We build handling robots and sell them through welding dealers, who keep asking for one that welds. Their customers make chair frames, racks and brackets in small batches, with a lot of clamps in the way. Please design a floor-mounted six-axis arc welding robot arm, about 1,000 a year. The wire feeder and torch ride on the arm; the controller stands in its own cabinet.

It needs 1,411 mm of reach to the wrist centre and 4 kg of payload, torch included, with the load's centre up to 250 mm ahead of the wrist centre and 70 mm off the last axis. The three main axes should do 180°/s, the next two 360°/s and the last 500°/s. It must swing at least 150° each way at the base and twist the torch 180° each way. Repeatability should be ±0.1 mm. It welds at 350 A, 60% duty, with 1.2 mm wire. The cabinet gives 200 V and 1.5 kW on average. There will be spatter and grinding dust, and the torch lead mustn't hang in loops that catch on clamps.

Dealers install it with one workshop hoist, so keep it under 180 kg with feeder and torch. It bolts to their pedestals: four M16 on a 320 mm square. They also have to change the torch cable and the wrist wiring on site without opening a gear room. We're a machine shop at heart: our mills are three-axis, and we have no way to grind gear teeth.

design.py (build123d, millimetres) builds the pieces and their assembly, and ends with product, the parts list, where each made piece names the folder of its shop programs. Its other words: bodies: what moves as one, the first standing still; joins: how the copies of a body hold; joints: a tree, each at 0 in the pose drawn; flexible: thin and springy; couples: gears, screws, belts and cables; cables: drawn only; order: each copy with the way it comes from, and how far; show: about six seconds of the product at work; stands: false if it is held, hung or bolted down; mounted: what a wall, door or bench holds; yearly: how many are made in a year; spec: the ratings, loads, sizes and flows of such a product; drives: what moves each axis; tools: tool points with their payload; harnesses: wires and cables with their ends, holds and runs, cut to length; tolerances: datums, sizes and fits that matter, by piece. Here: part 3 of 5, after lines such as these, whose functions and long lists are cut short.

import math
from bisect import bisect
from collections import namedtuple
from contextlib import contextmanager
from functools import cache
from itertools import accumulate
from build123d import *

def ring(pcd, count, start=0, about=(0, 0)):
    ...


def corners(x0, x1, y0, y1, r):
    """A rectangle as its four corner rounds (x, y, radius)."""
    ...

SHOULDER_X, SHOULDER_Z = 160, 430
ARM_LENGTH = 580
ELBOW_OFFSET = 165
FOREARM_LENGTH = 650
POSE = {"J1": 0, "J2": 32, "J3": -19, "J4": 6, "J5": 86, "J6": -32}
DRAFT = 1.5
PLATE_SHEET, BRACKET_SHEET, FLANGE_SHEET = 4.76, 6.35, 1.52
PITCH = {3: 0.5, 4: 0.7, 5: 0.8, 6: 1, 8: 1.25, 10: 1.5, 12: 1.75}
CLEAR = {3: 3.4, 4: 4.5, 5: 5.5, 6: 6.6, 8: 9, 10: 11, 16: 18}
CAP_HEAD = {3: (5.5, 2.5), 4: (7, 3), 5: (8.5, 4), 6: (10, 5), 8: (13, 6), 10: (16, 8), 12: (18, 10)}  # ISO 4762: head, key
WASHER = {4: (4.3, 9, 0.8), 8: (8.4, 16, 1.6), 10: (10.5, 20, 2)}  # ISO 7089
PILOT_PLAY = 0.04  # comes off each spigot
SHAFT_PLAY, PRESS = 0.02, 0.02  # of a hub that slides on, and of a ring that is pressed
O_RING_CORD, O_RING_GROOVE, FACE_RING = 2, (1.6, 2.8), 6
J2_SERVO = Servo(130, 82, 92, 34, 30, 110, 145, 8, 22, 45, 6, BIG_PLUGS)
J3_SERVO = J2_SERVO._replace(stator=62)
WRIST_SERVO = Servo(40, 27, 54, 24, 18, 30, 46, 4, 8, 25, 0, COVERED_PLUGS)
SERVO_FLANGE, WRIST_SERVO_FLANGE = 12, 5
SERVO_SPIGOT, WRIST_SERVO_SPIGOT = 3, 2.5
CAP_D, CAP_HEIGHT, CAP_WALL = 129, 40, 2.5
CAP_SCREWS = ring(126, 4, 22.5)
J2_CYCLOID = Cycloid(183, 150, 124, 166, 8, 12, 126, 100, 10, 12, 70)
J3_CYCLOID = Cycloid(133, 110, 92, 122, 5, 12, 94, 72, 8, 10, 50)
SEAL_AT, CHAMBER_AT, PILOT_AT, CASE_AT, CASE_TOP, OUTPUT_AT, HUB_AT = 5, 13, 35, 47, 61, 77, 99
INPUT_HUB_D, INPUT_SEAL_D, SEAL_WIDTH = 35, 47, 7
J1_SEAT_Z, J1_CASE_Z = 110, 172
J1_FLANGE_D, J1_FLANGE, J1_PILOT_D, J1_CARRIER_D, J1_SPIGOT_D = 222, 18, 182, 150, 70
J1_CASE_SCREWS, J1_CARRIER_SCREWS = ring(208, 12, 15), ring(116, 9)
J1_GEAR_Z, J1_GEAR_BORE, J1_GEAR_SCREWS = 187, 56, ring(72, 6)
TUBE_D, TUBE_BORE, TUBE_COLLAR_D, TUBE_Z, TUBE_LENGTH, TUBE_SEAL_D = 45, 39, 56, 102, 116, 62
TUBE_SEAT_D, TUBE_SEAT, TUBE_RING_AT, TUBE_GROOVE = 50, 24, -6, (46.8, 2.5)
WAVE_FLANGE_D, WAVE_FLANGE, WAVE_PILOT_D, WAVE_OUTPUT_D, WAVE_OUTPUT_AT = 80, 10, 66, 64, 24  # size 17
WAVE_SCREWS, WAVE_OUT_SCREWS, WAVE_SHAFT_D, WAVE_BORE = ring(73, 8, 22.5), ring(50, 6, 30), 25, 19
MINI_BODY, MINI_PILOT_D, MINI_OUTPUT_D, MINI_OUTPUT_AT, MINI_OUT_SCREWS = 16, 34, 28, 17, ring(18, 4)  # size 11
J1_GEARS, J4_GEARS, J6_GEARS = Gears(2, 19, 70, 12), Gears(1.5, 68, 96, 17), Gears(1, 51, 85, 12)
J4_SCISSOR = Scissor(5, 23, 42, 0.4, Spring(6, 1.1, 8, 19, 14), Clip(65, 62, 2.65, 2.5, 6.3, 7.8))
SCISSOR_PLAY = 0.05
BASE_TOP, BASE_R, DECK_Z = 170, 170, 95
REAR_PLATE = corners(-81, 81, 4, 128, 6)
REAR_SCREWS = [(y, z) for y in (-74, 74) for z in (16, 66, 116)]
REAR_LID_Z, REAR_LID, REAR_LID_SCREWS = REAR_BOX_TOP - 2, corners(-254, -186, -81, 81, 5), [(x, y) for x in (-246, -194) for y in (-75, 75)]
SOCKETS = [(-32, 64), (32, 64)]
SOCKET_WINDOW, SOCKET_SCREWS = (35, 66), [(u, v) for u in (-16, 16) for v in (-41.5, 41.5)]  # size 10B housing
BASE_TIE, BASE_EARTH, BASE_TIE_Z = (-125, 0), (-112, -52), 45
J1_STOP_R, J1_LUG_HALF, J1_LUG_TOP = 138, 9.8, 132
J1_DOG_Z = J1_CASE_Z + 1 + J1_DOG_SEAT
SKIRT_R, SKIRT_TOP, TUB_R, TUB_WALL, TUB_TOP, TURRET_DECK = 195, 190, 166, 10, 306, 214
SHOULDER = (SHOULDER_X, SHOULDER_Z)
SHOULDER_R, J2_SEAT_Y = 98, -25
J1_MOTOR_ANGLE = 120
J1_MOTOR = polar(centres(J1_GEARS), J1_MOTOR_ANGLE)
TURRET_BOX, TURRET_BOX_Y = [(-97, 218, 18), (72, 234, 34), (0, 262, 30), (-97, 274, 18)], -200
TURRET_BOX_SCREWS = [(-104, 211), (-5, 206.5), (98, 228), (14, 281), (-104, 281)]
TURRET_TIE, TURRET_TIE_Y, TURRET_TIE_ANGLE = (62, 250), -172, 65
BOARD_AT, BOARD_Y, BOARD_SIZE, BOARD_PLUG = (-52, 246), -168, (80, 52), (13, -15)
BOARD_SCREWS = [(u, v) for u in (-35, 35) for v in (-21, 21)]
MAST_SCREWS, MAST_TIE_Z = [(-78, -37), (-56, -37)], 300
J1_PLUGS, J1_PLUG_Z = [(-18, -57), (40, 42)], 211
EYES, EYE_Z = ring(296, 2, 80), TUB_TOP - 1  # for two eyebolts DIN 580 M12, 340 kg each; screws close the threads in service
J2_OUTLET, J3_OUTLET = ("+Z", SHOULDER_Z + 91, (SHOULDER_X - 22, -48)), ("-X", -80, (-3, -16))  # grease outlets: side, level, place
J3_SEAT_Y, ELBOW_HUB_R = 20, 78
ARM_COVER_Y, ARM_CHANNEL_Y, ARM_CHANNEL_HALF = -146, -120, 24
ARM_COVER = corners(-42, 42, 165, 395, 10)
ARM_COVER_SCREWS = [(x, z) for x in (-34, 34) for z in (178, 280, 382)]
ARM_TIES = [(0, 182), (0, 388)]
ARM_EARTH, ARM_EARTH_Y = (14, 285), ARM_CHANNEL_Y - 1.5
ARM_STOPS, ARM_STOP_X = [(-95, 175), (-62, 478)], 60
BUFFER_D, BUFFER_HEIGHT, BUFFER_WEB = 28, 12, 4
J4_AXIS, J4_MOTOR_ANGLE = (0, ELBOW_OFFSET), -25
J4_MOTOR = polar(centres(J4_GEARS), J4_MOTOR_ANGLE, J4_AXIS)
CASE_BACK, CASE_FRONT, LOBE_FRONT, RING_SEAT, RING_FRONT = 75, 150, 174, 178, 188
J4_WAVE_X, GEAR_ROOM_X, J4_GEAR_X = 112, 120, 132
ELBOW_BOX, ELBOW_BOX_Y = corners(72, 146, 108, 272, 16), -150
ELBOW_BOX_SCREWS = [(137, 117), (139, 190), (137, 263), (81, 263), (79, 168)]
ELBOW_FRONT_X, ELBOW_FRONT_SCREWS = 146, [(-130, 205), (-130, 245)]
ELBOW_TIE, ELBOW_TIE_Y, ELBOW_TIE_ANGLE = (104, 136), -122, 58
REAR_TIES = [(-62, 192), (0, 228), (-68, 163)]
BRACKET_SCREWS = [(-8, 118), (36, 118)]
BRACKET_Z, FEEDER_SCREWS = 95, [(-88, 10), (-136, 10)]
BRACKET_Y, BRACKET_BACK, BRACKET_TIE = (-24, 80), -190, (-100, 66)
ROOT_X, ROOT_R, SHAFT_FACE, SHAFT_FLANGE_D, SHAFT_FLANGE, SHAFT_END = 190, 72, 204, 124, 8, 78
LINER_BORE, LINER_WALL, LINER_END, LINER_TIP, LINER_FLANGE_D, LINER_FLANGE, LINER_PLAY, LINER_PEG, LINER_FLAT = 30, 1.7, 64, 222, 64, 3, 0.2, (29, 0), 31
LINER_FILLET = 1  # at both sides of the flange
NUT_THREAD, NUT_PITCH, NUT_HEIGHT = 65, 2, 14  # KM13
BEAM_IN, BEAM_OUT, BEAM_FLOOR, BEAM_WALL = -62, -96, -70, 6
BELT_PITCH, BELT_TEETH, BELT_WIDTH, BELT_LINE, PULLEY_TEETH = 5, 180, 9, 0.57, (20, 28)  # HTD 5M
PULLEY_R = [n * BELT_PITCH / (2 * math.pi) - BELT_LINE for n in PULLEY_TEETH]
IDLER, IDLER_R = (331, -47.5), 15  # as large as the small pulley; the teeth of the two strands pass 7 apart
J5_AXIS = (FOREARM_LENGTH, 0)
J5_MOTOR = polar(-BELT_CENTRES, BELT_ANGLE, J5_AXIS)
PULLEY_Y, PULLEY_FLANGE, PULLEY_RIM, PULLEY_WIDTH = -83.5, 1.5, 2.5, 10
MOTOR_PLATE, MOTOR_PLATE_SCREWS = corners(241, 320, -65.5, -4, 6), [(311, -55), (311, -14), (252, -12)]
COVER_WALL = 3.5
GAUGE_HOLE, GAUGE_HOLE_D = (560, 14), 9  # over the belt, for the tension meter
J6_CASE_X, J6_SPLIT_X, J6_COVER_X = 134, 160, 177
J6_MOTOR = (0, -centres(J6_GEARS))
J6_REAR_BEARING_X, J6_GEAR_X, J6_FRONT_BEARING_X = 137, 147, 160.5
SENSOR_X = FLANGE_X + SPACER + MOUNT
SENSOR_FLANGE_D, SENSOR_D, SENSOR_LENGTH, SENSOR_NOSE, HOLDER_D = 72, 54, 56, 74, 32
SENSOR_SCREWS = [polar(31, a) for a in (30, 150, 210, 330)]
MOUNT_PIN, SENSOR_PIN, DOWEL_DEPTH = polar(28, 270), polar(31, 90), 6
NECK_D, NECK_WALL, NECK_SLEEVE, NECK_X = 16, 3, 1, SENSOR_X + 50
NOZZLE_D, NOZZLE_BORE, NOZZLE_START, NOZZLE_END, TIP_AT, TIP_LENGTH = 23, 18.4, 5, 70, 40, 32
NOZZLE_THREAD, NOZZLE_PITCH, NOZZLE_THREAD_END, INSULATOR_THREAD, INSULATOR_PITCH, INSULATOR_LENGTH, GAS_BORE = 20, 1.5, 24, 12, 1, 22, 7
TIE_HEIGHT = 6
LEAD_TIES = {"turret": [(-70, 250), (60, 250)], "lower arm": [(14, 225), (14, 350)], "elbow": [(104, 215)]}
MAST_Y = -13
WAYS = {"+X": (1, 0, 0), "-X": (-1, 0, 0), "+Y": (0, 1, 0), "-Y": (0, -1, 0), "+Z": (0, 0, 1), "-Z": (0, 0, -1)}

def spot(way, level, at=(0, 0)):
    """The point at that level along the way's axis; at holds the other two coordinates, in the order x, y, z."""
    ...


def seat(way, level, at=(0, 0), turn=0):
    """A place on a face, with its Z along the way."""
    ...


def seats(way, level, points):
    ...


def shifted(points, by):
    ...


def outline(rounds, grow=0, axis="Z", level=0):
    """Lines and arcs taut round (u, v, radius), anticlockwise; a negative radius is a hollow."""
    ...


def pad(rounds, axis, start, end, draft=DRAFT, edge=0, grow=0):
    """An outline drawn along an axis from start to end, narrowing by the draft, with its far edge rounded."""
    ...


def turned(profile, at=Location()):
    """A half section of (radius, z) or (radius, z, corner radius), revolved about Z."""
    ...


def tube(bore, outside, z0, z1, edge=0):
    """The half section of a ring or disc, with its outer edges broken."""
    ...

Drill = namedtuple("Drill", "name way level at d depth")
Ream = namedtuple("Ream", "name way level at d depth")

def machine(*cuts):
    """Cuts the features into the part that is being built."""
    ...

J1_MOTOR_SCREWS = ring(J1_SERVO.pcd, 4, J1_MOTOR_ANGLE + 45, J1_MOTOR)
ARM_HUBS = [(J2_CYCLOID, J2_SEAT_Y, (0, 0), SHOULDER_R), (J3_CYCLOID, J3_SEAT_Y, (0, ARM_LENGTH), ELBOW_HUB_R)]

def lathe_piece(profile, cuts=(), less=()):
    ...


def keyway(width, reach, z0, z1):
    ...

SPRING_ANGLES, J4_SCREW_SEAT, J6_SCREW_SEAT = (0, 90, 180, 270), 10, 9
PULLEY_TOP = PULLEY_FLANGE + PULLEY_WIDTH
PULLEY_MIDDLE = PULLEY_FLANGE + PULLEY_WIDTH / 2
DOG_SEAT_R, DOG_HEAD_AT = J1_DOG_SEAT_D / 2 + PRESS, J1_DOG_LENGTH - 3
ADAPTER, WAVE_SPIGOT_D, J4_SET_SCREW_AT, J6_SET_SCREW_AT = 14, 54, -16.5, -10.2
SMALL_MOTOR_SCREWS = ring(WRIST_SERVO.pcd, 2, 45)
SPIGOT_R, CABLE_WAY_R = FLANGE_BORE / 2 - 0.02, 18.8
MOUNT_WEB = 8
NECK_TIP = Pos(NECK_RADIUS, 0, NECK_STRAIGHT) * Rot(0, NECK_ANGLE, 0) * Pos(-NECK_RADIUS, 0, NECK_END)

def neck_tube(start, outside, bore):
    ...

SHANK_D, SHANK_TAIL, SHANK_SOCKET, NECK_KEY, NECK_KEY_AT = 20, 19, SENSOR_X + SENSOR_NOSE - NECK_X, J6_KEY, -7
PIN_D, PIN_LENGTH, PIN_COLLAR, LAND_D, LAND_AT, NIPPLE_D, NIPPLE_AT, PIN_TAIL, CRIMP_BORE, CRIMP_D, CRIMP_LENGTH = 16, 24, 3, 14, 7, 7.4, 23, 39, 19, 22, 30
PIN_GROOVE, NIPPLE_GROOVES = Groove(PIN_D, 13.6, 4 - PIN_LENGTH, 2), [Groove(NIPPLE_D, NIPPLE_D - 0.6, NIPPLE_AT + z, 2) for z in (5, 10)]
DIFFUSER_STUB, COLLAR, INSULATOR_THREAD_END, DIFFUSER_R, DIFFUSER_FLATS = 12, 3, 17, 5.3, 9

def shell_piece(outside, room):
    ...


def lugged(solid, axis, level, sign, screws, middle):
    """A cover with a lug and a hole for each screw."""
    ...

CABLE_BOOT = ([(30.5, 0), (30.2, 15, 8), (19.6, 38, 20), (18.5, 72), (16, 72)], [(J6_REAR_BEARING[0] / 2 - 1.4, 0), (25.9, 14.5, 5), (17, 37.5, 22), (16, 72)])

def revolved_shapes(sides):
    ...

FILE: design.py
def bore_liner_shapes():
    back, rim, inner = SHAFT_FACE - LINER_FLANGE + LINER_PLAY, LINER_FLANGE_D / 2 - LINER_PLAY, LINER_BORE / 2
    outer, draft = inner + LINER_WALL, 1.2
    notch = corners(-rim - 9, -outer - 2, -11, 11, 5)
    with BuildPart() as outside:
        add(turned([(0, LINER_END), (outer, LINER_END, 0.8), (outer + draft, back, LINER_FILLET), (rim - 0.05, back), (rim, SHAFT_FACE),
                    (outer + draft + 0.3, SHAFT_FACE, LINER_FILLET), (outer + draft, LINER_TIP), (0, LINER_TIP)]))
        add([pad(notch, "Z", SHAFT_FACE, z, -DRAFT) for z in (back - LINER_FILLET, SHAFT_FACE + LINER_FILLET)], mode=Mode.SUBTRACT)  # notch for the wires
        add(pad(corners(-12, 12, LINER_FLAT, rim + 4, 1), "Z", back, SHAFT_FACE, 0), mode=Mode.SUBTRACT)  # keeps the gate off the shaft
        add(pad([(*LINER_PEG, 2)], "Z", SHAFT_FACE, SHAFT_FACE + 3, edge=0.5))  # keeps the notch at the wire passage
    return outside.part, turned([(0, LINER_END), (inner, LINER_END), (inner + draft, LINER_TIP - 3, 8), (outer + draft - 0.8, LINER_TIP), (0, LINER_TIP)])


def make_bore_liner():
    return shell_piece(*bore_liner_shapes())


def make_cable_boot():
    return shell_piece(*revolved_shapes(CABLE_BOOT))


# ================================================================ sheet
Plate = namedtuple("Plate", "rounds thickness holes taps windows", defaults=((), ()))
SOCKET_TAPS = [p for at in SOCKETS for p in shifted(SOCKET_SCREWS, at)]
J5_MOTOR_SCREWS = ring(WRIST_SERVO.pcd, 2, 45, J5_MOTOR)
CONNECTOR_PLATE = Plate(REAR_PLATE, PLATE_SHEET, REAR_SCREWS, SOCKET_TAPS, [corners(y - SOCKET_WINDOW[0] / 2, y + SOCKET_WINDOW[0] / 2, z - SOCKET_WINDOW[1] / 2, z + SOCKET_WINDOW[1] / 2, 3) for y, z in SOCKETS])
TURRET_COVER = Plate(TURRET_BOX, PLATE_SHEET, TURRET_BOX_SCREWS, LEAD_TIES["turret"])
BASE_LID = Plate(REAR_LID, PLATE_SHEET, REAR_LID_SCREWS)
LOWER_ARM_COVER = Plate(ARM_COVER, PLATE_SHEET, ARM_COVER_SCREWS, LEAD_TIES["lower arm"])
ELBOW_COVER = Plate(ELBOW_BOX, PLATE_SHEET, ELBOW_BOX_SCREWS, LEAD_TIES["elbow"])
# Slots let the motor slide to tension the belt
J5_MOTOR_PLATE = Plate(MOTOR_PLATE, PLATE_SHEET, (), J5_MOTOR_SCREWS, [[(*J5_MOTOR, WRIST_SERVO.spigot / 2 + 0.2)], corners(284, 301, -53, -34, 3), *([(x - 1.5, z, 2.4), (x + 1.5, z, 2.4)] for x, z in MOTOR_PLATE_SCREWS)])


def plate_piece(plate):
    with BuildPart() as piece:
        with BuildSketch():
            add(Face(outline(plate.rounds)))
            for points, d in ((plate.holes, CLEAR[4]), (plate.taps, 4)):
                if points:
                    with Locations(*points):
                        Circle(d / 2, mode=Mode.SUBTRACT)
        extrude(amount=plate.thickness)
        for window in plate.windows:
            add(pad(window, "Z", 0, plate.thickness, 0), mode=Mode.SUBTRACT)
    return piece.part


def make_connector_plate():
    return plate_piece(CONNECTOR_PLATE)


def make_base_lid():
    return plate_piece(BASE_LID)


def make_turret_cover():
    return plate_piece(TURRET_COVER)


def make_lower_arm_cover():
    return plate_piece(LOWER_ARM_COVER)


def make_elbow_cover():
    return plate_piece(ELBOW_COVER)


def make_j5_motor_plate():
    return plate_piece(J5_MOTOR_PLATE)


MAST_X, MAST_TOE, MAST_REACH, MAST_ARM, MAST_BEND = (-88, -46), -48, 12, 26, 6
MAST_TOP = MAST_TIE_Z + MAST_ARM / 2

def make_harness_mast():
    t = PLATE_SHEET
    with BuildPart() as mast:
        with BuildSketch(Plane.YZ.offset(MAST_X[0])) as side:
            Polygon((MAST_TOE, TURRET_DECK), (MAST_Y, TURRET_DECK), (MAST_Y, MAST_TOP), (MAST_Y - t, MAST_TOP), (MAST_Y - t, TURRET_DECK + t), (MAST_TOE, TURRET_DECK + t), align=None)
            fillet(side.vertices().sort_by_distance((MAST_Y, TURRET_DECK, 0))[0], MAST_BEND + t)
            fillet(side.vertices().sort_by_distance((MAST_Y - t, TURRET_DECK + t, 0))[0], MAST_BEND)
        extrude(amount=MAST_REACH - MAST_X[0])
        with Locations((MAST_X[1], 0, MAST_TOP - MAST_ARM)):
            Box(100, 100, 100, align=(Align.MIN, Align.MAX, Align.MAX), mode=Mode.SUBTRACT)
        machine(Drill("foot", "-Z", TURRET_DECK, MAST_SCREWS, CLEAR[4], t), Drill("tie", "+Y", MAST_Y, [(0, MAST_TIE_Z)], 4, t))
    return mast.part


BRACKET_BEND, BRACKET_FRONT_TOP, BRACKET_BACK_TOP, CONDUIT_HOLE, FEEDER_SLOT = 8, 132, 222, 26, CLEAR[10]
# The feeder slides in slots to take the slack out of the torch cable
FEEDER_SLOTS = [[(x - 10, y, FEEDER_SLOT / 2), (x + 10, y, FEEDER_SLOT / 2)] for x, y in FEEDER_SCREWS]
BRACKET_HOLES = Drill("elbow", "+X", CASE_BACK, BRACKET_SCREWS, CLEAR[8], BRACKET_SHEET)


def make_feeder_bracket():
    t = BRACKET_SHEET
    with BuildPart() as bracket:
        with BuildSketch(Plane.XZ.offset(-BRACKET_Y[1])) as side:
            Polygon((BRACKET_BACK, BRACKET_Z - t), (CASE_BACK, BRACKET_Z - t), (CASE_BACK, BRACKET_FRONT_TOP), (CASE_BACK - t, BRACKET_FRONT_TOP), (CASE_BACK - t, BRACKET_Z),
                    (BRACKET_BACK + t, BRACKET_Z), (BRACKET_BACK + t, BRACKET_BACK_TOP), (BRACKET_BACK, BRACKET_BACK_TOP), align=None)
            fillet(side.vertices().group_by(Axis.Y)[1], BRACKET_BEND)
            fillet(side.vertices().group_by(Axis.Y)[0], BRACKET_BEND + t)
        extrude(amount=BRACKET_Y[1] - BRACKET_Y[0])
        machine(BRACKET_HOLES, Drill("conduit", "-X", BRACKET_BACK, [J4_AXIS], CONDUIT_HOLE, t), Drill("tie", "+Z", BRACKET_Z, [BRACKET_TIE], 4, t))
        add([pad(slot, "Z", BRACKET_Z - t, BRACKET_Z, 0) for slot in FEEDER_SLOTS], mode=Mode.SUBTRACT)
    return bracket.part


BOARD_THICKNESS = 1.6
CELL_AT, CELL_RIVETS = (0, 8), [(-23.25, 6), (23.25, -6)]  # Keystone 2460 holder for an AA cell


def make_battery_board():
    with BuildPart() as board:
        with BuildSketch():
            Rectangle(*BOARD_SIZE)
            with Locations(*BOARD_SCREWS):
                Circle(1.6, mode=Mode.SUBTRACT)
            with Locations(*shifted(CELL_RIVETS, CELL_AT)):
                Circle(1.32, mode=Mode.SUBTRACT)
        extrude(amount=BOARD_THICKNESS)
    return board.part


# ================================================================ bought parts
def female(d, points, start, end, axis="Z"):
    return [{"male": False, "d": d, "pitch": PITCH[d], "from": list(spot(axis, start, p)), "to": list(spot(axis, end, p))} for p in points]


@cache
def cap_screw(d, length):
    head, key = CAP_HEAD[d]
    with BuildPart() as screw:
        add(turned([(0, -length), (0.38 * d, -length), (d / 2, 0.12 * d - length), (d / 2, 0), (head / 2, 0), (head / 2, 0.9 * d), (head / 2 - 0.1 * d, d), (0, d)]))
        with BuildSketch(Plane.XY.offset(d)):
            RegularPolygon(key / 2, 6, major_radius=False)
        extrude(amount=-0.55 * d, mode=Mode.SUBTRACT)
    return screw.part


def socketed(profile, key, depth):
    with BuildPart() as screw:
        add(turned(profile))
        with BuildSketch(Plane.XY.offset(profile[-1][1])):
            RegularPolygon(key / 2, 6, major_radius=False)
        extrude(amount=-depth, mode=Mode.SUBTRACT)
    return screw.part


def button_screw(d, length):
    r, height, key = {4: (3.8, 2.2, 2.5), 6: (5.25, 3.3, 4)}[d]  # ISO 7380
    return socketed([(0, -length), (0.39 * d, -length), (d / 2, 0.11 * d - length), (d / 2, 0), (r, 0), (r, 0.15 * height), (0.84 * r, 0.55 * height), (0.46 * r, height), (0, height)], key, 0.4 * d)


def washer(bore, outside, thickness):
    return lathe_piece(tube(bore, outside, 0, thickness))


def make_stud_nut():
    with BuildPart() as nut:
        with BuildSketch():
            RegularPolygon(8, 6, major_radius=False)
        extrude(amount=8.4)
        add(turned([(5, 0), (8, 0), (9.3, 0.75), (9.3, 7.65), (8, 8.4), (5, 8.4)]), mode=Mode.INTERSECT)
    return nut.part


def set_screw(d, length):
    return socketed([(0, -length), (0.38 * d, -length), (d / 2, 0.12 * d - length), (d / 2, 0), (0, 0)], d / 2, 2)


def make_grease_plug():
    return socketed([(0, -8), (5, -8), (5, 0), (7, 0), (7, 2.5), (6.5, 3), (0, 3)], 5, 5)


def make_dowel():
    return lathe_piece(tube(0, 4, 0, 12, 0.4))


def circlip(clip):
    r = clip.groove / 2
    eyes = [(r + clip.lug / 2 + 0.2, side * 0.6 * clip.lug) for side in (-1, 1)]
    with BuildPart() as piece:
        with BuildSketch():
            with Locations((-0.2 * clip.back, 0)):
                Circle(r + 0.8 * clip.back)
            with Locations(*eyes):
                Circle(0.45 * clip.lug)
                Circle(0.2 * clip.lug, mode=Mode.SUBTRACT)
            Circle(r, mode=Mode.SUBTRACT)
            Rectangle(2 * r, 0.2 * clip.lug, align=(Align.MIN, Align.CENTER), mode=Mode.SUBTRACT)
        extrude(amount=clip.thick)
    return piece.part


def make_blanking_plug():
    r = GAUGE_HOLE_D / 2
    return lathe_piece([(0, -6), (r - 0.5, -6), (r + 0.8, -COVER_WALL), (r + 0.15, -COVER_WALL), (r + 0.15, 0), (r + 2, 0), (r + 1, 1.5), (0, 1.5)])


def parallel_key(key):
    width, length, _ = key
    with BuildPart() as piece:
        with BuildSketch(Plane.YZ):
            SlotOverall(length, width, rotation=90)
        extrude(amount=width)
    return piece.part


def bearing_ring(size, outer):
    bore, outside, width = size
    middle = bore + 0.36 * (outside - bore)
    return lathe_piece(tube(middle + 0.2, outside, 0, width, 0.4) if outer else [(bore / 2, 0.5), *tube(bore + 1, middle, 0, width), (bore / 2, width - 0.5)])


def lip_seal(bore, outside, width):
    r, rim = bore / 2, outside / 2 + 0.1
    return lathe_piece([(r + 1, 0), (rim, 0), (rim, width), (rim - 1.5, width), (rim - 1.5, 1.5), (r + 2.2, 1.5), (r + 2.2, width - 1), (r, width - 1), (r, width - 2)])


def o_ring(middle, cord=O_RING_CORD):
    with BuildPart() as seal:
        Torus(middle / 2, cord / 2)
    return seal.part


def face_groove(spigot, z, into):
    """A face with an O-ring groove between its spigot and its screws, from the inside out."""
    r, floor, half = (spigot + FACE_RING) / 2, z + into * O_RING_GROOVE[0], O_RING_GROOVE[1] / 2
    return [(r - half, z), (r - half, floor), (r + half, floor), (r + half, z)]


def grooved(pilot, z):
    """A pilot's skin with an O-ring groove about z, upward."""
    r, root, half = (pilot - PILOT_PLAY) / 2, pilot / 2 - O_RING_GROOVE[0], O_RING_GROOVE[1] / 2
    return [(r, z - half), (root, z - half), (root, z + half), (r, z + half)]


def make_lock_nut():
    slots = [Solid.make_box(6, 7, NUT_HEIGHT, Plane((39.5, -3.5, 0))).rotate(Axis.Z, a) for a in (0, 90, 180, 270)]
    return lathe_piece(tube(NUT_THREAD, 85, 0, NUT_HEIGHT, 2), less=[slots])


def servo_frame(servo, z0, z1, relieved=True):
    """A length of the motor's square frame, with its corners relieved for the flange screws."""
    with BuildPart() as frame:
        with BuildSketch(Plane.XY.offset(z0)):
            Rectangle(servo.square, servo.square)
            Circle(servo.corner, mode=Mode.INTERSECT)
            if relieved and servo.key:
                with Locations(*ring(servo.pcd + 16, 4, 45)):
                    Circle(CAP_HEAD[servo.screw][0] / 2 + 9, mode=Mode.SUBTRACT)
            elif relieved:
                with Locations(*ring(servo.pcd + 4, 4, 45)):
                    Circle(5.8, mode=Mode.SUBTRACT)
        extrude(amount=z1 - z0)
    return frame.part


def servo_stator(servo):
    flange = SERVO_FLANGE if servo.key else WRIST_SERVO_FLANGE
    with BuildPart() as stator:
        add([servo_frame(servo, -flange, 0, False), servo_frame(servo, -servo.stator, -flange), turned(tube(0, servo.spigot - PILOT_PLAY, -1, SERVO_SPIGOT if servo.key else WRIST_SERVO_SPIGOT, 0.4))])
        add([turned(tube(0, 0.55 * servo.square + 1, 6 - servo.stator, -flange)), turned(tube(0, servo.shaft + 0.1, -servo.stator, 4))], mode=Mode.SUBTRACT)
        machine(Drill("flange", "+Z", 0, ring(servo.pcd, 4 if servo.key else 2, 45), CLEAR[servo.screw], flange))
    return stator.part


def servo_rotor(servo):
    r = servo.shaft / 2
    with BuildPart() as rotor:
        add([turned(tube(0, servo.shaft - SHAFT_PLAY, -servo.stator - servo.brake - 8, servo.reach, 0.5)), turned(tube(0, 0.55 * servo.square, 8 - servo.stator, -SERVO_FLANGE - 2))])
        if servo.key:
            add(keyway(servo.key, r + (servo.key - 1) / 2, 6, servo.reach - 2))
            machine(Drill("draw bolt", "+Z", servo.reach, [(0, 0)], 6, 15))
        else:
            add(keyway(2 * r, r, 4, servo.reach).moved(Pos(r - 0.5, 0, 0)), mode=Mode.SUBTRACT)
    return rotor.part


def servo_sockets(servo):
    """Mouths of the power and the encoder socket, with Z the way out."""
    if servo.plugs.sockets:
        return [seat("-X", -servo.square / 2 - servo.plugs.out, (y, -servo.stator - servo.brake / 2)) for y in servo.plugs.at]
    return [seat("+Z", -servo.stator - 6, (-(servo.square + servo.plugs.out) / 2, y), 90) for y in servo.plugs.at]


def servo_brake(servo):
    back, half = -servo.stator - servo.brake, servo.plugs.box / 2
    with BuildPart() as brake:
        add(servo_frame(servo, back, -servo.stator - 1))
        add(turned(tube(0, 0.9 * servo.square, -servo.stator - 1, -servo.stator)))
        if servo.plugs.sockets:
            add(pad(corners(-half, half, back + 2, -servo.stator - 2, 3), "X", -0.42 * servo.square, -servo.square / 2 - 6, 0))
            add([turned(tube(0, d, 5 - servo.plugs.out, 0, 0.5), at) for d, at in zip(servo.plugs.sockets, servo_sockets(servo))])
        else:
            add(pad(corners(-half, half, back, -servo.stator - 6, 1), "X", 1 - servo.square / 2, -servo.square / 2 - servo.plugs.out, 0))
        add(turned(tube(0, servo.shaft + 0.1, back, 0)), mode=Mode.SUBTRACT)
        if servo.square > CAP_D:
            machine(Drill("cap screws", "-Z", back, [(x, -y) for x, y in CAP_SCREWS], 4, 9))
    return brake.part


def servo_encoder(servo):
    back, r = -servo.stator - servo.brake, min(0.47 * servo.square, 42)
    return lathe_piece([(0, back - servo.encoder), (r, back - servo.encoder, 3), (r, back), (servo.shaft / 2 + 0.5, back), (servo.shaft / 2 + 0.5, back - 9), (0, back - 9)])


def cycloid_case(gear):
    r, bore = (gear.pilot - PILOT_PLAY) / 2, gear.output / 2 + 0.05
    profile = [(bore, PILOT_AT), (r - 1, PILOT_AT), (r, PILOT_AT + 1), *grooved(gear.pilot, CASE_AT - 6), *tube(2 * r, gear.flange, CASE_AT, CASE_TOP, 0.5), (r, OUTPUT_AT - 2), (bore, OUTPUT_AT - 2)]
    return lathe_piece(profile, [Drill("flange", "+Z", CASE_TOP, ring(gear.pcd, gear.count), CLEAR[gear.screw], CASE_TOP - CASE_AT)])


def cycloid_output(gear):
    bore, spigot = INPUT_HUB_D / 2 + 1, (gear.spigot - PILOT_PLAY) / 2
    profile = [(bore, CHAMBER_AT + 4), (gear.back / 2, CHAMBER_AT + 4), (gear.back / 2, PILOT_AT), (gear.output / 2, PILOT_AT), (gear.output / 2, OUTPUT_AT),
               *face_groove(gear.spigot, OUTPUT_AT, -1)[::-1], (spigot, OUTPUT_AT), (spigot, OUTPUT_AT + 4), (bore, OUTPUT_AT + 4)]
    return lathe_piece(profile, [Drill("output", "+Z", OUTPUT_AT, ring(gear.out_pcd, gear.out_count), gear.out_screw, 20)])


def make_input_gear():
    r, shaft = INPUT_HUB_D / 2, J2_SERVO.shaft / 2
    return lathe_piece([(shaft, 4), (r - 1, 4), (r, 6), (r, 52), (11, 56), (11, OUTPUT_AT - 3), (CLEAR[6] / 2, OUTPUT_AT - 3), (CLEAR[6] / 2, J2_SERVO.reach), (shaft, J2_SERVO.reach)], less=[keyway(J2_SERVO.key, shaft + 2.8, 4, J2_SERVO.reach)])


def make_j1_reducer_case():
    r, bore = (J1_PILOT_D - PILOT_PLAY) / 2, J1_CARRIER_D / 2 + 0.05
    profile = [(bore, J1_SEAT_Z + 8), (r, J1_SEAT_Z + 8), *tube(2 * r, J1_FLANGE_D, J1_CASE_Z - J1_FLANGE, J1_CASE_Z, 0.5), *grooved(J1_PILOT_D, J1_CASE_Z + 3.5), (r, J1_CASE_Z + 7), (bore, J1_CASE_Z + 7)]
    return lathe_piece(profile, [Drill("flange", "+Z", J1_CASE_Z, J1_CASE_SCREWS, CLEAR[8], J1_FLANGE)])


def make_j1_reducer_carrier():
    spigot = (J1_SPIGOT_D - PILOT_PLAY) / 2
    profile = [(24, J1_SEAT_Z - 5), (spigot, J1_SEAT_Z - 5), (spigot, J1_SEAT_Z), *face_groove(J1_SPIGOT_D, J1_SEAT_Z, 1),
               (J1_CARRIER_D / 2, J1_SEAT_Z), (J1_CARRIER_D / 2, J1_CASE_Z + 7), (32.05, J1_CASE_Z + 7), (32.05, 160.1), (40.05, 160.1), (40.05, 150), (24, 150)]
    return lathe_piece(profile, [Drill("carrier", "-Z", J1_SEAT_Z, J1_CARRIER_SCREWS, 10, 18)])


def make_j1_reducer_input():
    spigot = (J1_GEAR_BORE - PILOT_PLAY) / 2
    profile = [(24, 150.1), (40, 150.1), (40, 160), (32, 160), (32, J1_GEAR_Z - 7), (42, J1_GEAR_Z - 7), (42, J1_GEAR_Z), (spigot, J1_GEAR_Z), (spigot, J1_GEAR_Z + 8), (24, J1_GEAR_Z + 8)]
    return lathe_piece(profile, [Drill("gear", "+Z", J1_GEAR_Z, J1_GEAR_SCREWS, 4, 7)])


def make_wave_case():
    pilot, spigot, bore = (WAVE_PILOT_D - PILOT_PLAY) / 2, (WAVE_SPIGOT_D - PILOT_PLAY) / 2, WAVE_SHAFT_D / 2 + 0.05
    profile = [(bore, -WAVE_FLANGE - 2), (spigot, -WAVE_FLANGE - 2), (spigot, -WAVE_FLANGE), (WAVE_FLANGE_D / 2, -WAVE_FLANGE), (WAVE_FLANGE_D / 2, 0), (pilot, 0), (pilot, 8), (24.55, 8), (24.55, -7), (bore, -7)]
    return lathe_piece(profile, [Drill("flange", "+Z", 0, WAVE_SCREWS, CLEAR[3], WAVE_FLANGE)])


def make_wave_output():
    r, bore = (WAVE_OUTPUT_D - PILOT_PLAY) / 2, WAVE_SHAFT_D / 2 + 0.05
    profile = [(22, -6), (24.5, -6), (24.5, 8.2), (r, 8.2), (r, WAVE_OUTPUT_AT - 0.5), (r - 0.5, WAVE_OUTPUT_AT), (bore, WAVE_OUTPUT_AT), (bore, 12), (22, 12)]
    return lathe_piece(profile, [Drill("output", "+Z", WAVE_OUTPUT_AT, WAVE_OUT_SCREWS, 4, 8)])


def make_j4_wave_generator():
    r, bore = WAVE_SHAFT_D / 2, WRIST_SERVO.shaft / 2
    return lathe_piece([(0, 2), (bore, 2), (bore, -21), (r, -21), *tube(2 * r, 43, -5, 3), (r, 18), (0, 18)], [Drill("set screw", "+X", r, [(0, J4_SET_SCREW_AT)], 4, 10)])


def make_j5_wave_generator():
    r, end = WAVE_SHAFT_D / 2, PULLEY_Y - PULLEY_TOP - BEAM_FLOOR
    return lathe_piece([(WAVE_BORE / 2, end), (r - SHAFT_PLAY / 2, end), *tube(2 * r - SHAFT_PLAY, 43, -5, 3), (r - SHAFT_PLAY / 2, 23), (WAVE_BORE / 2, 23)], less=[keyway(r, r, end, end + PULLEY_TOP).moved(Pos(r - 0.5, 0, 0))])


def make_j6_reducer_case():
    with BuildPart() as case:
        add([servo_frame(WRIST_SERVO, -MINI_BODY, 0, False), turned(tube(0, MINI_PILOT_D - PILOT_PLAY, -1, 12, 0.4))])
        add([turned(tube(0, MINI_OUTPUT_D + 0.06, -MINI_BODY, 12)), turned(tube(0, WRIST_SERVO.spigot, -MINI_BODY, 3 - MINI_BODY))], mode=Mode.SUBTRACT)
        machine(Drill("flange", "+Z", 0, SMALL_MOTOR_SCREWS, CLEAR[4], MINI_BODY), Drill("way for the set screw", "+X", WRIST_SERVO.square / 2, [(0, J6_SET_SCREW_AT)], CLEAR[3], 8))
    return case.part


def make_j6_reducer_output():
    profile = [(0, 10), (12, 10), *tube(24, MINI_OUTPUT_D - PILOT_PLAY, -8, MINI_OUTPUT_AT, 0.5)[:-1], (0, MINI_OUTPUT_AT)]
    return lathe_piece(profile, [Drill("output", "+Z", MINI_OUTPUT_AT, MINI_OUT_SCREWS, 3, 6)])


def make_j6_wave_generator():
    return lathe_piece([(WRIST_SERVO.shaft / 2, -13), (8, -13), *tube(16, 23.9, -7, 9)[:-1], (WRIST_SERVO.shaft / 2, 9)], [Drill("set screw", "+X", 8, [(0, J6_SET_SCREW_AT)], 3, 6)])


BELT_BACK = 1.7
BELT_WAY = [(*J5_MOTOR, PULLEY_R[0]), (*IDLER, -IDLER_R - BELT_BACK), (*J5_AXIS, PULLEY_R[1])]


def make_timing_belt():
    sides = PULLEY_Y - PULLEY_MIDDLE + BELT_WIDTH / 2, PULLEY_Y - PULLEY_MIDDLE - BELT_WIDTH / 2
    return shell_piece(pad(BELT_WAY, "Y", *sides, 0, grow=BELT_BACK), pad(BELT_WAY, "Y", *sides, 0))  # without its teeth


def make_idler_stud():
    return socketed([(0, -11), (3, -11), (3, 0), (8, 0), (8, 0.9), (6, 0.9), (6, 11.6), (8, 11.6), (8, 12.5), (0, 12.5)], 4, 4)


def make_idler_roller():
    return lathe_piece([(6.03, 1), (IDLER_R, 1), (IDLER_R, 11.2), (IDLER_R + 1.5, 11.4), (IDLER_R + 1.5, 12.4), (8.3, 12.4), (8.3, 11.5), (6.03, 11.5)])


def make_tie_mount():
    with BuildPart() as mount:
        add(pad(corners(-9, 9, -7, 7, 2), "Z", 0, TIE_HEIGHT, 0))
        machine(Drill("screw", "+Z", TIE_HEIGHT, [(0, 0)], CLEAR[4], TIE_HEIGHT), Drill("head", "+Z", TIE_HEIGHT, [(0, 0)], 8.4, TIE_HEIGHT - 2))
        with Locations((0, 0, 4.2)):
            Box(5.2, 14, 1.6, mode=Mode.SUBTRACT)
    return mount.part


SOCKET_DEPTH = 18


def make_base_socket():
    with BuildPart() as socket:
        add([pad(corners(-21.5, 21.5, -46.5, 46.5, 4), "Z", 0, 4, 0), pad(corners(-21, 21, -36.5, 36.5, 5), "Z", 4, 29, 0), pad(corners(-16.5, 16.5, -32, 32, 3), "Z", -SOCKET_DEPTH, 0, 0)])
        add(pad(corners(-18, 18, -33.5, 33.5, 3), "Z", 20, 29, 0), mode=Mode.SUBTRACT)
        add([pad([(y, 16, 4), (1.5 * y, 30, 3)], "X", 20 * side, 24 * side, 0) for y in (-16, 16) for side in (-1, 1)])
        machine(Drill("flange", "+Z", 4, SOCKET_SCREWS, CLEAR[4], 4))
    return socket.part


# Neck and cable pins are held in slit bores, each drawn shut by one screw; their O-rings lie behind the slits
Clamp = namedtuple("Clamp", "mouth bore depth")
SLIT, SLIT_DEPTH, CLAMP_JAW = 1.5, 15, 4.5


def clamp_screw(clamp):
    return clamp.mouth * seat("-Y", -CLAMP_JAW, (clamp.bore / 2 + 2.7, -7))


def clamp_rooms(clamp):
    screw_hole = turned([(0, -14), (2, -14), (2, -CLAMP_JAW), (CLEAR[4] / 2, -CLAMP_JAW), (CLEAR[4] / 2, 0), (3.8, 0), (3.8, 20), (0, 20)], clamp_screw(clamp))
    return [turned(tube(0, clamp.bore, -clamp.depth, 1), clamp.mouth), keyway(SLIT, 25, -SLIT_DEPTH, 1).moved(clamp.mouth), screw_hole]


def clamp_thread(clamp):
    start, end = ((clamp_screw(clamp) * Pos(0, 0, z)).position for z in (-CLAMP_JAW - SLIT / 2, -14))
    return {"male": False, "d": 4, "pitch": PITCH[4], "from": list(start), "to": list(end)}


# Rollers, power block, stud and lug are live: the feeder's frame and lid insulate them from the arm and from hands
FEEDER_FRONT, FEEDER_BACK, FEEDER_MOTOR, FEEDER_OUTLET, FEEDER_FACE, FEEDER_WALL = -20, -150, (-80, 184), 6, 8, 3
BLOCK_Y, BLOCK_Z, BLOCK_SCREW, BLOCK_SCREW_Y, LUG = (-16, 12), (146, 196), (-15, 152), -9, 3
FEEDER_STUD, FEEDER_NOSE = (-7, BLOCK_Y[0], 184), corners(FEEDER_FRONT - FEEDER_WALL, FEEDER_OUTLET + FEEDER_WALL, BLOCK_Z[0] - FEEDER_WALL, BLOCK_Z[1] + FEEDER_WALL, 4)
ROLLER_SCREWS, FEEDER_LID_SCREWS = [(-80, 139), (-80, 191)], [(-80, 213), (-141, 135)]
FEEDER_SOCKET, FEEDER_GAS = seat("+X", FEEDER_FRONT + 10, (24, 130)), seat("+Z", BLOCK_Z[1] + 13, (-8, 20))
FEEDER_SHOCK_SOCKET = seat("+X", FEEDER_OUTLET + FEEDER_WALL + 3, (16, ELBOW_OFFSET))
FEEDER_CLAMP = Clamp(seat("+X", FEEDER_OUTLET, J4_AXIS, -90), PIN_D, PIN_LENGTH + 1)


def feeder_outlet():
    return turned(tube(0, CRIMP_D + 1, 0, FEEDER_WALL), FEEDER_CLAMP.mouth)


def make_wire_feeder():
    with BuildPart() as feeder:
        add(pad(corners(FEEDER_BACK, FEEDER_FRONT, -20, 44, 8), "Z", BRACKET_Z, BRACKET_Z + 25, 0))
        add(pad([(FEEDER_BACK + 10, 125, 10), (FEEDER_FRONT - 10, 125, 10), (FEEDER_FRONT - 12, 200, 12), (*FEEDER_MOTOR, 46), (FEEDER_BACK + 12, 200, 12)], "Y", FEEDER_FACE, 40, 0, edge=5))
        add(turned([(0, 0), (44, 0), (44, 14), (41, 14), (41, 46), (43, 46), (43, 66, 14), (22, 68), (20, 75, 3), (0, 75)], seat("+Y", 38, FEEDER_MOTOR)))
        for x in (-52, -116):
            add(turned([(0, 0), (6, 0), (6, 36), (11, 36), (12, 60, 3), (0, 60)], seat("+Z", 202, (x, 22))))
        add(pad(corners(FEEDER_BACK, FEEDER_BACK + 14, 150, 180, 3), "Y", -14, 9, 0))
        add(turned(tube(0, 20, -1, 22, 2), seat("-X", FEEDER_BACK, J4_AXIS)))
        add(pad(FEEDER_NOSE, "Y", 0, 32, 0))
        add([turned(tube(0, 17, -12, 0, 0.5), FEEDER_SOCKET), turned(tube(0, 12, -11, 0, 1), FEEDER_GAS), turned(tube(0, 5, -4, 0), FEEDER_SHOCK_SOCKET)])
        add(pad(corners(FEEDER_STUD[0] - 9.7, FEEDER_STUD[0] + 9.7, -11, 2, 1), "Z", BLOCK_Z[1], BLOCK_Z[1] + FEEDER_WALL, 0))
        add([pad(FEEDER_NOSE, "Y", 0, BLOCK_Y[1], 0, grow=-FEEDER_WALL), feeder_outlet()], mode=Mode.SUBTRACT)
        machine(Drill("foot", "-Z", BRACKET_Z, FEEDER_SCREWS, 10, 19), Drill("block", "-Y", BLOCK_Y[1], [BLOCK_SCREW], 4, 11),
                Drill("rollers and lid", "-Y", FEEDER_FACE, ROLLER_SCREWS + FEEDER_LID_SCREWS, 4, 10), Drill("wire", "+X", FEEDER_FRONT, [J4_AXIS], 2, 160))
    return feeder.part


def make_feeder_lid():
    rooms = [(corners(-135, FEEDER_FRONT - FEEDER_WALL - 0.5, 122, 206, 8), FEEDER_FACE, -17), (FEEDER_NOSE, 0, -38)]
    with BuildPart() as lid:
        add(lugged(pad(rooms[0][0], "Y", *rooms[0][1:], 0, edge=4), "Y", FEEDER_FACE, -1, FEEDER_LID_SCREWS, (-80, ELBOW_OFFSET)))
        add([pad(FEEDER_NOSE, "Y", *rooms[1][1:], 0, edge=3), pad(corners(-30, FEEDER_FRONT, 150, 180, 1), "Y", -1, -12, 0)])
        add([pad(rounds, "Y", rim, top + FEEDER_WALL, 0, grow=0.3 - FEEDER_WALL) for rounds, rim, top in rooms], mode=Mode.SUBTRACT)
        add([feeder_outlet(), pad(corners(FEEDER_STUD[0] - 10, FEEDER_STUD[0] + 10, -35, 10, 9), "Z", BLOCK_Z[1], BLOCK_Z[1] + FEEDER_WALL, 0)], mode=Mode.SUBTRACT)
    return lid.part


def make_feed_rollers():
    with BuildPart() as rollers:
        add(pad(corners(-120, -40, ELBOW_OFFSET - 32, ELBOW_OFFSET + 32, 16), "Y", 8, 6, 0))
        for place in seats("-Y", 6, [(x, ELBOW_OFFSET + z) for x in (-58, -102) for z in (-15.1, 15.1)]):
            add(turned([(0, 0), (15, 0), (15, 5.4), (14.4, 6), (15, 6.6), (15, 12), (8, 12), (8, 18, 2), (0, 18)], place))
        machine(Drill("screws", "-Y", 6, ROLLER_SCREWS, CLEAR[4], 2))
    return rollers.part


def make_feeder_power_block():
    with BuildPart() as block:
        add(pad(FEEDER_NOSE, "Y", *BLOCK_Y, 0, grow=-FEEDER_WALL))
        add(turned(tube(0, 10, -1, 16), Pos(FEEDER_STUD) * seat("-Y", 0)))
        for room in clamp_rooms(FEEDER_CLAMP):
            add(room, mode=Mode.SUBTRACT)
        machine(Drill("wire", "-X", FEEDER_FRONT, [J4_AXIS], 2, 2), Drill("screw", "-Y", BLOCK_Y[0], [BLOCK_SCREW], CLEAR[4], 30), Drill("head", "-Y", BLOCK_Y[0], [BLOCK_SCREW], 7.6, BLOCK_SCREW_Y - BLOCK_Y[0]))
    return block.part


SENSOR_STUB, SENSOR_STUB_D = 40, 37
NECK_CLAMP = Clamp(seat("+Z", SENSOR_NOSE, turn=180), SHANK_D, SHANK_TAIL + SHANK_SOCKET)
SENSOR_CLAMP = Clamp(seat("-Z", -SENSOR_STUB), PIN_D, PIN_LENGTH + 1)
SENSOR_SOCKET = seat("-Z", -SENSOR_STUB - 3, (-15, 0))


def make_shock_sensor():
    holder, stub = HOLDER_D / 2, SENSOR_STUB_D / 2
    profile = [(4, -SENSOR_STUB), (stub, -SENSOR_STUB), (stub, -4), (SPIGOT_R, -4), (SPIGOT_R, 0), (SENSOR_FLANGE_D / 2, 0), (SENSOR_FLANGE_D / 2, 8), (SENSOR_D / 2, 8), (SENSOR_D / 2, SENSOR_LENGTH, 4),
               (holder, SENSOR_LENGTH), (holder, SENSOR_NOSE - 2), (holder - 2, SENSOR_NOSE), (4, SENSOR_NOSE)]
    key_slot = keyway(NECK_KEY[0], SHANK_D / 2 + 1.8, SENSOR_NOSE - SHANK_SOCKET + NECK_KEY_AT - NECK_KEY[1] / 2 - 0.5, SENSOR_NOSE)
    return lathe_piece(profile, [Drill("flange", "+Z", 8, SENSOR_SCREWS, CLEAR[4], 8), Ream("pin", "-Z", 0, [SENSOR_PIN], 4, 7)], [*clamp_rooms(NECK_CLAMP), *clamp_rooms(SENSOR_CLAMP), key_slot])


def make_crimp_sleeve():
    return lathe_piece(tube(CRIMP_BORE, CRIMP_D, PIN_COLLAR, PIN_COLLAR + CRIMP_LENGTH, 0.5))


def make_nozzle_insulator():
    return lathe_piece([(NECK_D / 2 + 0.2, 0), (NOZZLE_D / 2 - 1, 0), (NOZZLE_D / 2, 1), (NOZZLE_D / 2, NOZZLE_START), (NOZZLE_THREAD / 2, NOZZLE_START), (NOZZLE_THREAD / 2, INSULATOR_LENGTH - 1),
                        (NOZZLE_THREAD / 2 - 1, INSULATOR_LENGTH), (INSULATOR_THREAD / 2, INSULATOR_LENGTH), (INSULATOR_THREAD / 2, COLLAR + 2.5), (6.2, COLLAR + 2), (6.2, COLLAR), (NECK_D / 2 + 0.2, COLLAR)])


def make_insulating_sleeve():
    return lathe_piece([(2.1, 0.5 - MOUNT_WEB), (2.9, 0.5 - MOUNT_WEB), (2.9, 0), (4.6, 0), (4.6, 1.5), (2.1, 1.5)])


def make_neck_sleeve():
    return neck_tube(SENSOR_X + SENSOR_NOSE - NECK_X, NECK_D + 2 * NECK_SLEEVE, NECK_D - 0.1)


def make_contact_tip():
    return lathe_piece([(0.65, -8), (3, -8), (3, 0), (4, 0), (4, TIP_LENGTH - 10), (2.2, TIP_LENGTH), (0.65, TIP_LENGTH)])


LINK = {"base": Rot(0, 0, -90)}
LINK["turret"] = LINK["base"] * Rot(0, 0, POSE["J1"])
LINK["lower arm"] = LINK["turret"] * Pos(SHOULDER_X, 0, SHOULDER_Z) * Rot(0, POSE["J2"], 0)
LINK["elbow"] = LINK["lower arm"] * Pos(0, 0, ARM_LENGTH) * Rot(0, POSE["J3"], 0)
LINK["forearm"] = LINK["elbow"] * Pos(0, 0, ELBOW_OFFSET) * Rot(POSE["J4"], 0, 0)
LINK["wrist"] = LINK["forearm"] * Pos(FOREARM_LENGTH, 0, 0) * Rot(0, POSE["J5"], 0)
LINK["flange"] = LINK["wrist"] * Rot(POSE["J6"], 0, 0)


def point(link, at):
    return [round(v, 4) for v in (LINK[link] * Pos(at)).position]


def direction(link, way):
    return [round(v, 7) for v in (LINK[link] * Pos(Vector(WAYS[way] if isinstance(way, str) else way).normalized())).position - LINK[link].position]


# ================================================================ order of assembly
PLACES, BODIES, ORDER = {}, {link: [] for link in LINK}, []
BENCHES = [ORDER]


def put(link, way, *items, travel=120, then=None, along=None):
    """One step: each item is a piece, its place or places on the link and, if it turns by itself, its body."""
    names = []
    for piece, places, *body in items:
        for place in places if isinstance(places, list) else [places]:
            PLACES.setdefault(piece, []).append(LINK[link] * place)
            names.append(f"{piece}-{len(PLACES[piece])}")
            BODIES.setdefault(body[0] if body else link, []).append(names[-1])
    way_in = {"along": along} if along else {"from": direction(link, way), "travel": travel}
    if then:
        way_in = {"path": [[travel * v for v in way_in["from"]], [Vector(then).length * v for v in direction(link, then)]]}
    BENCHES[-1].append({"put": names, **way_in})
    return names


def screw(link, size, way, level, points, at=Location(), body=None, travel=0, lock="thread lock"):
    """Thread lock also seals the holes that open into a gear room; screws through plastics have a nylon patch instead."""
    toward = (at * Pos(WAYS[way])).position - at.position
    put(link, toward, (f"Screw {size}, {lock}", [at * s for s in seats(way, level, points)], body or link), travel=travel or int(size.split("x")[1]) + 12)


def tie_mounts(link, way, level, points, turn=0, length=8):
    names = put(link, way, ("Tie mount", [seat(way, level, p, turn) for p in points]), travel=20)
    put(link, way, (f"Tie screw M4x{length}, nylon patch", [seat(way, level, p) * Pos(0, 0, 2) for p in points]), travel=20)
    return names


@contextmanager
def aside(name, link, way, travel=150):
    """What is put inside is built on a bench, and then goes in as one."""
    BENCHES.append([])
    yield
    steps = BENCHES.pop()
    BENCHES[-1] += [{"group": name, "steps": steps}, {"put": ["@" + name], "from": direction(link, way), "travel": travel}]


def motor(name, at, body, rotor_turn=0):
    return [(f"{name} stator", at), (f"{name} brake", at), (f"{name} encoder", at), (f"{name} rotor", at * Rot(0, 0, rotor_turn), body)]


def main_drive(joint, link, moved, servo, gear, seat_y, at):
    """Seal, cycloidal reducer, motor and cap of the shoulder or the elbow."""
    place, back = seat("-Y", seat_y, at), seat_y + servo.stator + servo.brake
    put(link, "+Y", ("Input seal", place * Pos(0, 0, SEAL_AT + 0.5)))
    with aside(f"{joint} reducer", link, "-Y"):
        put(link, "-Y", (f"{joint} reducer case", place), (f"{joint} reducer output", place * Rot(0, 0, POSE[joint] * (-1 if link == "turret" else 1)), moved), (f"{joint} input gear", place, f"{joint} rotor"))
        put(link, "+Y", (f"{joint} O-ring", place * Pos(0, 0, CASE_AT - 6)))
    screw(link, f"M{gear.screw}x{30 if gear.screw == 8 else 25}", "-Y", seat_y - CASE_TOP, ring(gear.pcd, gear.count, 0, at))
    put(link, "+Y", *motor(f"{joint} motor", place, f"{joint} rotor"))
    screw(link, "M8x25", "+Y", seat_y + SERVO_FLANGE, ring(servo.pcd, 4, 45, at))
    put(link, "-Y", ("Seal washer", place * Pos(0, 0, OUTPUT_AT - 3), f"{joint} rotor"), travel=20)
    screw(link, "M6x40", "-Y", seat_y - OUTPUT_AT + 2, [at], body=f"{joint} rotor")
    put(link, "-Y", (f"{joint} face O-ring", place * Pos(0, 0, OUTPUT_AT - O_RING_GROOVE[0] / 2), moved), travel=20)
    put(link, "+Y", ("Motor cap", seat("+Y", back, at)))
    screw(link, "M4x10", "+Z", 3, CAP_SCREWS, seat("+Y", back, at), lock="nylon patch")


def hub_screws(gear, seat_y, at):
    """At 27 and 17 kN a screw, friction carries 2400 N m at J2 and 900 at J3, and the washers press on the casting with 124 MPa."""
    d, points = gear.out_screw, ring(gear.out_pcd, gear.out_count, 0, at)
    put("lower arm", "-Y", (f"Washer M{d}", seats("-Y", seat_y - HUB_AT + d + 2, points)), travel=20)
    screw("lower arm", f"M{d}x30", "-Y", seat_y - HUB_AT + d + 2 - WASHER[d][2], points)
    put("lower arm", "-Y", ("Grease plug", seat("-Y", seat_y - HUB_AT, at)), travel=20)


def shaft_screw(joint, link, at, level, length):
    """The set screw of a wave generator, on the flat of the motor's shaft."""
    put(link, at.x_axis.direction, (f"{joint} set screw, thread lock", at * seat("+X", WRIST_SERVO.shaft / 2 - 0.5 + length, (0, level)), f"{joint} rotor"), travel=45)


def tighten(link, clamp, at):
    place = at * clamp_screw(clamp)
    put(link, place.z_axis.direction, ("Clamp screw", place), travel=30)


def cable_pin(link, clamp, at):
    place = at * clamp.mouth
    way = place.z_axis.direction
    with aside(f"{link} pin", link, way, 30):
        put(link, way, ("Torch cable pin", place))
        put(link, way, ("Crimp sleeve", place), travel=40)
        put(link, -way, ("Pin O-ring", place * Pos(0, 0, PIN_GROOVE.z)), travel=10)
    tighten(link, clamp, at)


def scissor_pinion(joint, link, at, gears, scissor):
    body, split = f"{joint} pinion", gears.width - scissor.width
    with aside(body, link, "+X"):
        put(link, "+X", (body, at, body))
        put(link, "+X", (f"{joint} scissor spring", [at * Rot(0, 0, a) * seat("+Y", -scissor.spring.fitted / 2, (scissor.spring_r, split)) for a in SPRING_ANGLES], body), travel=20)
        put(link, "+X", (f"{joint} scissor gear", at, body), travel=20)
        put(link, "+X", (f"{joint} circlip", at * Pos(0, 0, gears.width + SCISSOR_PLAY), body), travel=20)


def buffers(link, way, level, points):
    put(link, way, ("Stop buffer", seats(way, level, points)), travel=40)
    put(link, way, ("Buffer spacer", seats(way, level, points)), travel=20)
    put(link, way, ("Buffer screw, thread lock", seats(way, level + BUFFER_WEB * sum(WAYS[way]), points)), travel=30)


HERE, ALONG_X = Location(), seat("+X", 0)
J1_MOTOR_AT = seat("-Z", TURRET_DECK, J1_MOTOR, 90 - J1_MOTOR_ANGLE)
J1_PINION_TURN = 90 + 180 / J1_GEARS.pinion
J4_WAVE_AT = seat("+X", J4_WAVE_X, J4_MOTOR, -90)
J4_MOTOR_AT = J4_WAVE_AT * Pos(0, 0, -WAVE_FLANGE - ADAPTER)
J4_ADAPTER_AT = J4_WAVE_AT * Pos(0, 0, -WAVE_FLANGE) * Rot(180, 0, 90)

J4_PINION_AT = seat("+X", J4_GEAR_X, J4_MOTOR, J4_MOTOR_ANGLE + 180 + (180 - (POSE["J4"] - J4_MOTOR_ANGLE) * J4_GEARS.wheel) / J4_GEARS.pinion)
J5_MOTOR_AT, J5_WAVE_AT = seat("-Y", BEAM_FLOOR, J5_MOTOR, 180), seat("+Y", BEAM_FLOOR, J5_AXIS)
J6_WAVE_AT = seat("+X", J6_CASE_X, J6_MOTOR)
J6_MOTOR_AT = J6_WAVE_AT * Pos(0, 0, -MINI_BODY)
J6_PINION_AT = seat("+X", J6_GEAR_X, J6_MOTOR, 90 + (180 - (POSE["J6"] + 90) * J6_GEARS.wheel) / J6_GEARS.pinion)
SENSOR_AT, NECK_AT = seat("+X", SENSOR_X), seat("+X", NECK_X)
TORCH_END = NECK_AT * NECK_TIP

# Base and J1
put("base", "+Z", ("Base", HERE))
with aside("cable tube", "base", "+Z"):
    put("base", "+Z", ("Cable tube", Pos(0, 0, TUBE_Z)))
    put("base", "-Z", ("Tube O-ring", Pos(0, 0, TUBE_Z + TUBE_RING_AT)), travel=30)
with aside("turret", "turret", "+Z"):
    put("turret", "+Z", ("Turret", HERE))
    with aside("J1 stop", "turret", "-Z", 60):
        put("turret", "-Z", ("J1 stop dog", seat("-Z", J1_DOG_Z, (J1_STOP_R, 0))))
        put("turret", "-Z", ("J1 stop ring", seat("+Z", J1_DOG_Z - DOG_HEAD_AT, (J1_STOP_R, 0))), travel=30)
    put("turret", "+Z", ("Eyebolt hole screw", seats("+Z", EYE_Z, EYES)), travel=30)
    put("turret", "-Z", ("Tube seal", seat("-Z", 211)))
    with aside("J1 reducer", "turret", "-Z"):
        put("turret", "-Z", ("J1 reducer case", HERE), ("J1 reducer carrier", Rot(0, 0, -POSE["J1"]), "base"), ("J1 reducer input", Rot(0, 0, J1_MOTOR_ANGLE), "J1 centre gear"))
        put("turret", "+Z", ("J1 O-ring", Pos(0, 0, J1_CASE_Z + 3.5)))
        put("turret", "+Z", ("J1 centre gear", seat("+Z", J1_GEAR_Z, turn=J1_MOTOR_ANGLE), "J1 centre gear"))
        screw("turret", "M4x12", "+Z", J1_GEAR_Z + J1_GEARS.width - 5, J1_GEAR_SCREWS, Rot(0, 0, J1_MOTOR_ANGLE), "J1 centre gear")
    screw("turret", "M8x30", "-Z", J1_CASE_Z - J1_FLANGE, J1_CASE_SCREWS)
    put("base", "-Z", ("J1 face O-ring", Pos(0, 0, J1_SEAT_Z + O_RING_GROOVE[0] / 2)), travel=20)
    put("turret", "+Z", ("Grease plug", [*seats("+Z", J1_PLUG_Z, J1_PLUGS), seat(*J2_OUTLET)]), travel=20)
screw("base", "M10x25", "-Z", DECK_Z + 2, J1_CARRIER_SCREWS)
put("base", "-Z", ("Earth stud", seat("-Z", BASE_TIE_Z, BASE_EARTH)), travel=25)
[BASE_MOUNT] = tie_mounts("base", "-Z", BASE_TIE_Z, [BASE_TIE])
with aside("mast", "turret", "+Z"):
    put("turret", "+Z", ("Harness mast", HERE))
    [MAST_MOUNT] = tie_mounts("turret", "+Y", MAST_Y, [(0, MAST_TIE_Z)], 90, 6)
screw("turret", "M4x12", "+Z", TURRET_DECK + PLATE_SHEET, MAST_SCREWS)
put("turret", "+Z", ("J1 motor O-ring", J1_MOTOR_AT * Pos(0, 0, SERVO_SPIGOT + O_RING_GROOVE[0] / 2)))
with aside("J1 motor", "turret", "+Z"):
    pinion = J1_MOTOR_AT * Rot(0, 0, J1_PINION_TURN)
    put("turret", "+Z", *motor("J1 motor", J1_MOTOR_AT, "J1 rotor", J1_PINION_TURN))
    put("turret", "-Z", ("J1 pinion", pinion, "J1 rotor"))
    put("turret", pinion.x_axis.direction, ("Pinion set screw, thread lock", pinion * seat("+X", 15, (0, 9.5)), "J1 rotor"), travel=20)
screw("turret", "M6x25", "+Z", TURRET_DECK + SERVO_FLANGE, J1_MOTOR_SCREWS)

[TURRET_MOUNT] = tie_mounts("turret", "-Y", TURRET_TIE_Y, [TURRET_TIE], TURRET_TIE_ANGLE)

# Shoulder and lower arm
main_drive("J2", "turret", "lower arm", J2_SERVO, J2_CYCLOID, J2_SEAT_Y, SHOULDER)
put("lower arm", "-Y", ("Lower arm", HERE))
hub_screws(*ARM_HUBS[0][:3])
buffers("lower arm", "+X", ARM_STOP_X, ARM_STOPS)
buffers("lower arm", "-X", -ARM_STOP_X, ARM_STOPS)
ARM_MOUNTS = tie_mounts("lower arm", "-Y", ARM_CHANNEL_Y, ARM_TIES, 90)
put("lower arm", "-Y", ("Earth screw", seat("-Y", ARM_EARTH_Y, ARM_EARTH)), travel=40)

# Elbow with the J3 and J4 drives
with aside("elbow", "elbow", "+Y"):
    put("elbow", "+Y", ("Elbow housing", HERE))
    put("elbow", "-X", ("Grease plug", seat(*J3_OUTLET)), travel=20)
    main_drive("J3", "elbow", "lower arm", J3_SERVO, J3_CYCLOID, J3_SEAT_Y, (0, 0))
    with aside("J4 drive", "elbow", "-X"):
        put("elbow", "-X", ("J4 reducer case", J4_WAVE_AT), ("J4 flexspline", J4_PINION_AT * Pos(0, 0, J4_WAVE_X - J4_GEAR_X), "J4 pinion"), ("J4 wave generator", J4_WAVE_AT, "J4 rotor"))
        put("elbow", "-X", ("J4 motor adapter", J4_ADAPTER_AT))
        put("elbow", "-X", *motor("J4 motor", J4_MOTOR_AT, "J4 rotor"))
        screw("elbow", "M4x10", "-Z", -WRIST_SERVO_FLANGE, SMALL_MOTOR_SCREWS, J4_MOTOR_AT)
        shaft_screw("J4", "elbow", J4_WAVE_AT, J4_SET_SCREW_AT, 8)
    screw("elbow", "M3x30", "+Z", ADAPTER, WAVE_SCREWS, J4_ADAPTER_AT)
    scissor_pinion("J4", "elbow", J4_PINION_AT, J4_GEARS, J4_SCISSOR)
    screw("elbow", "M4x12", "+Z", J4_SCREW_SEAT, WAVE_OUT_SCREWS, J4_PINION_AT, "J4 pinion")
    put("elbow", "+X", ("Blanking screw", seats("+X", ELBOW_FRONT_X, ELBOW_FRONT_SCREWS)), travel=20)
    [ELBOW_MOUNT] = tie_mounts("elbow", "-Y", ELBOW_TIE_Y, [ELBOW_TIE], ELBOW_TIE_ANGLE)
    REAR_MOUNTS = tie_mounts("elbow", "-X", CASE_BACK, REAR_TIES)
hub_screws(*ARM_HUBS[1][:3])
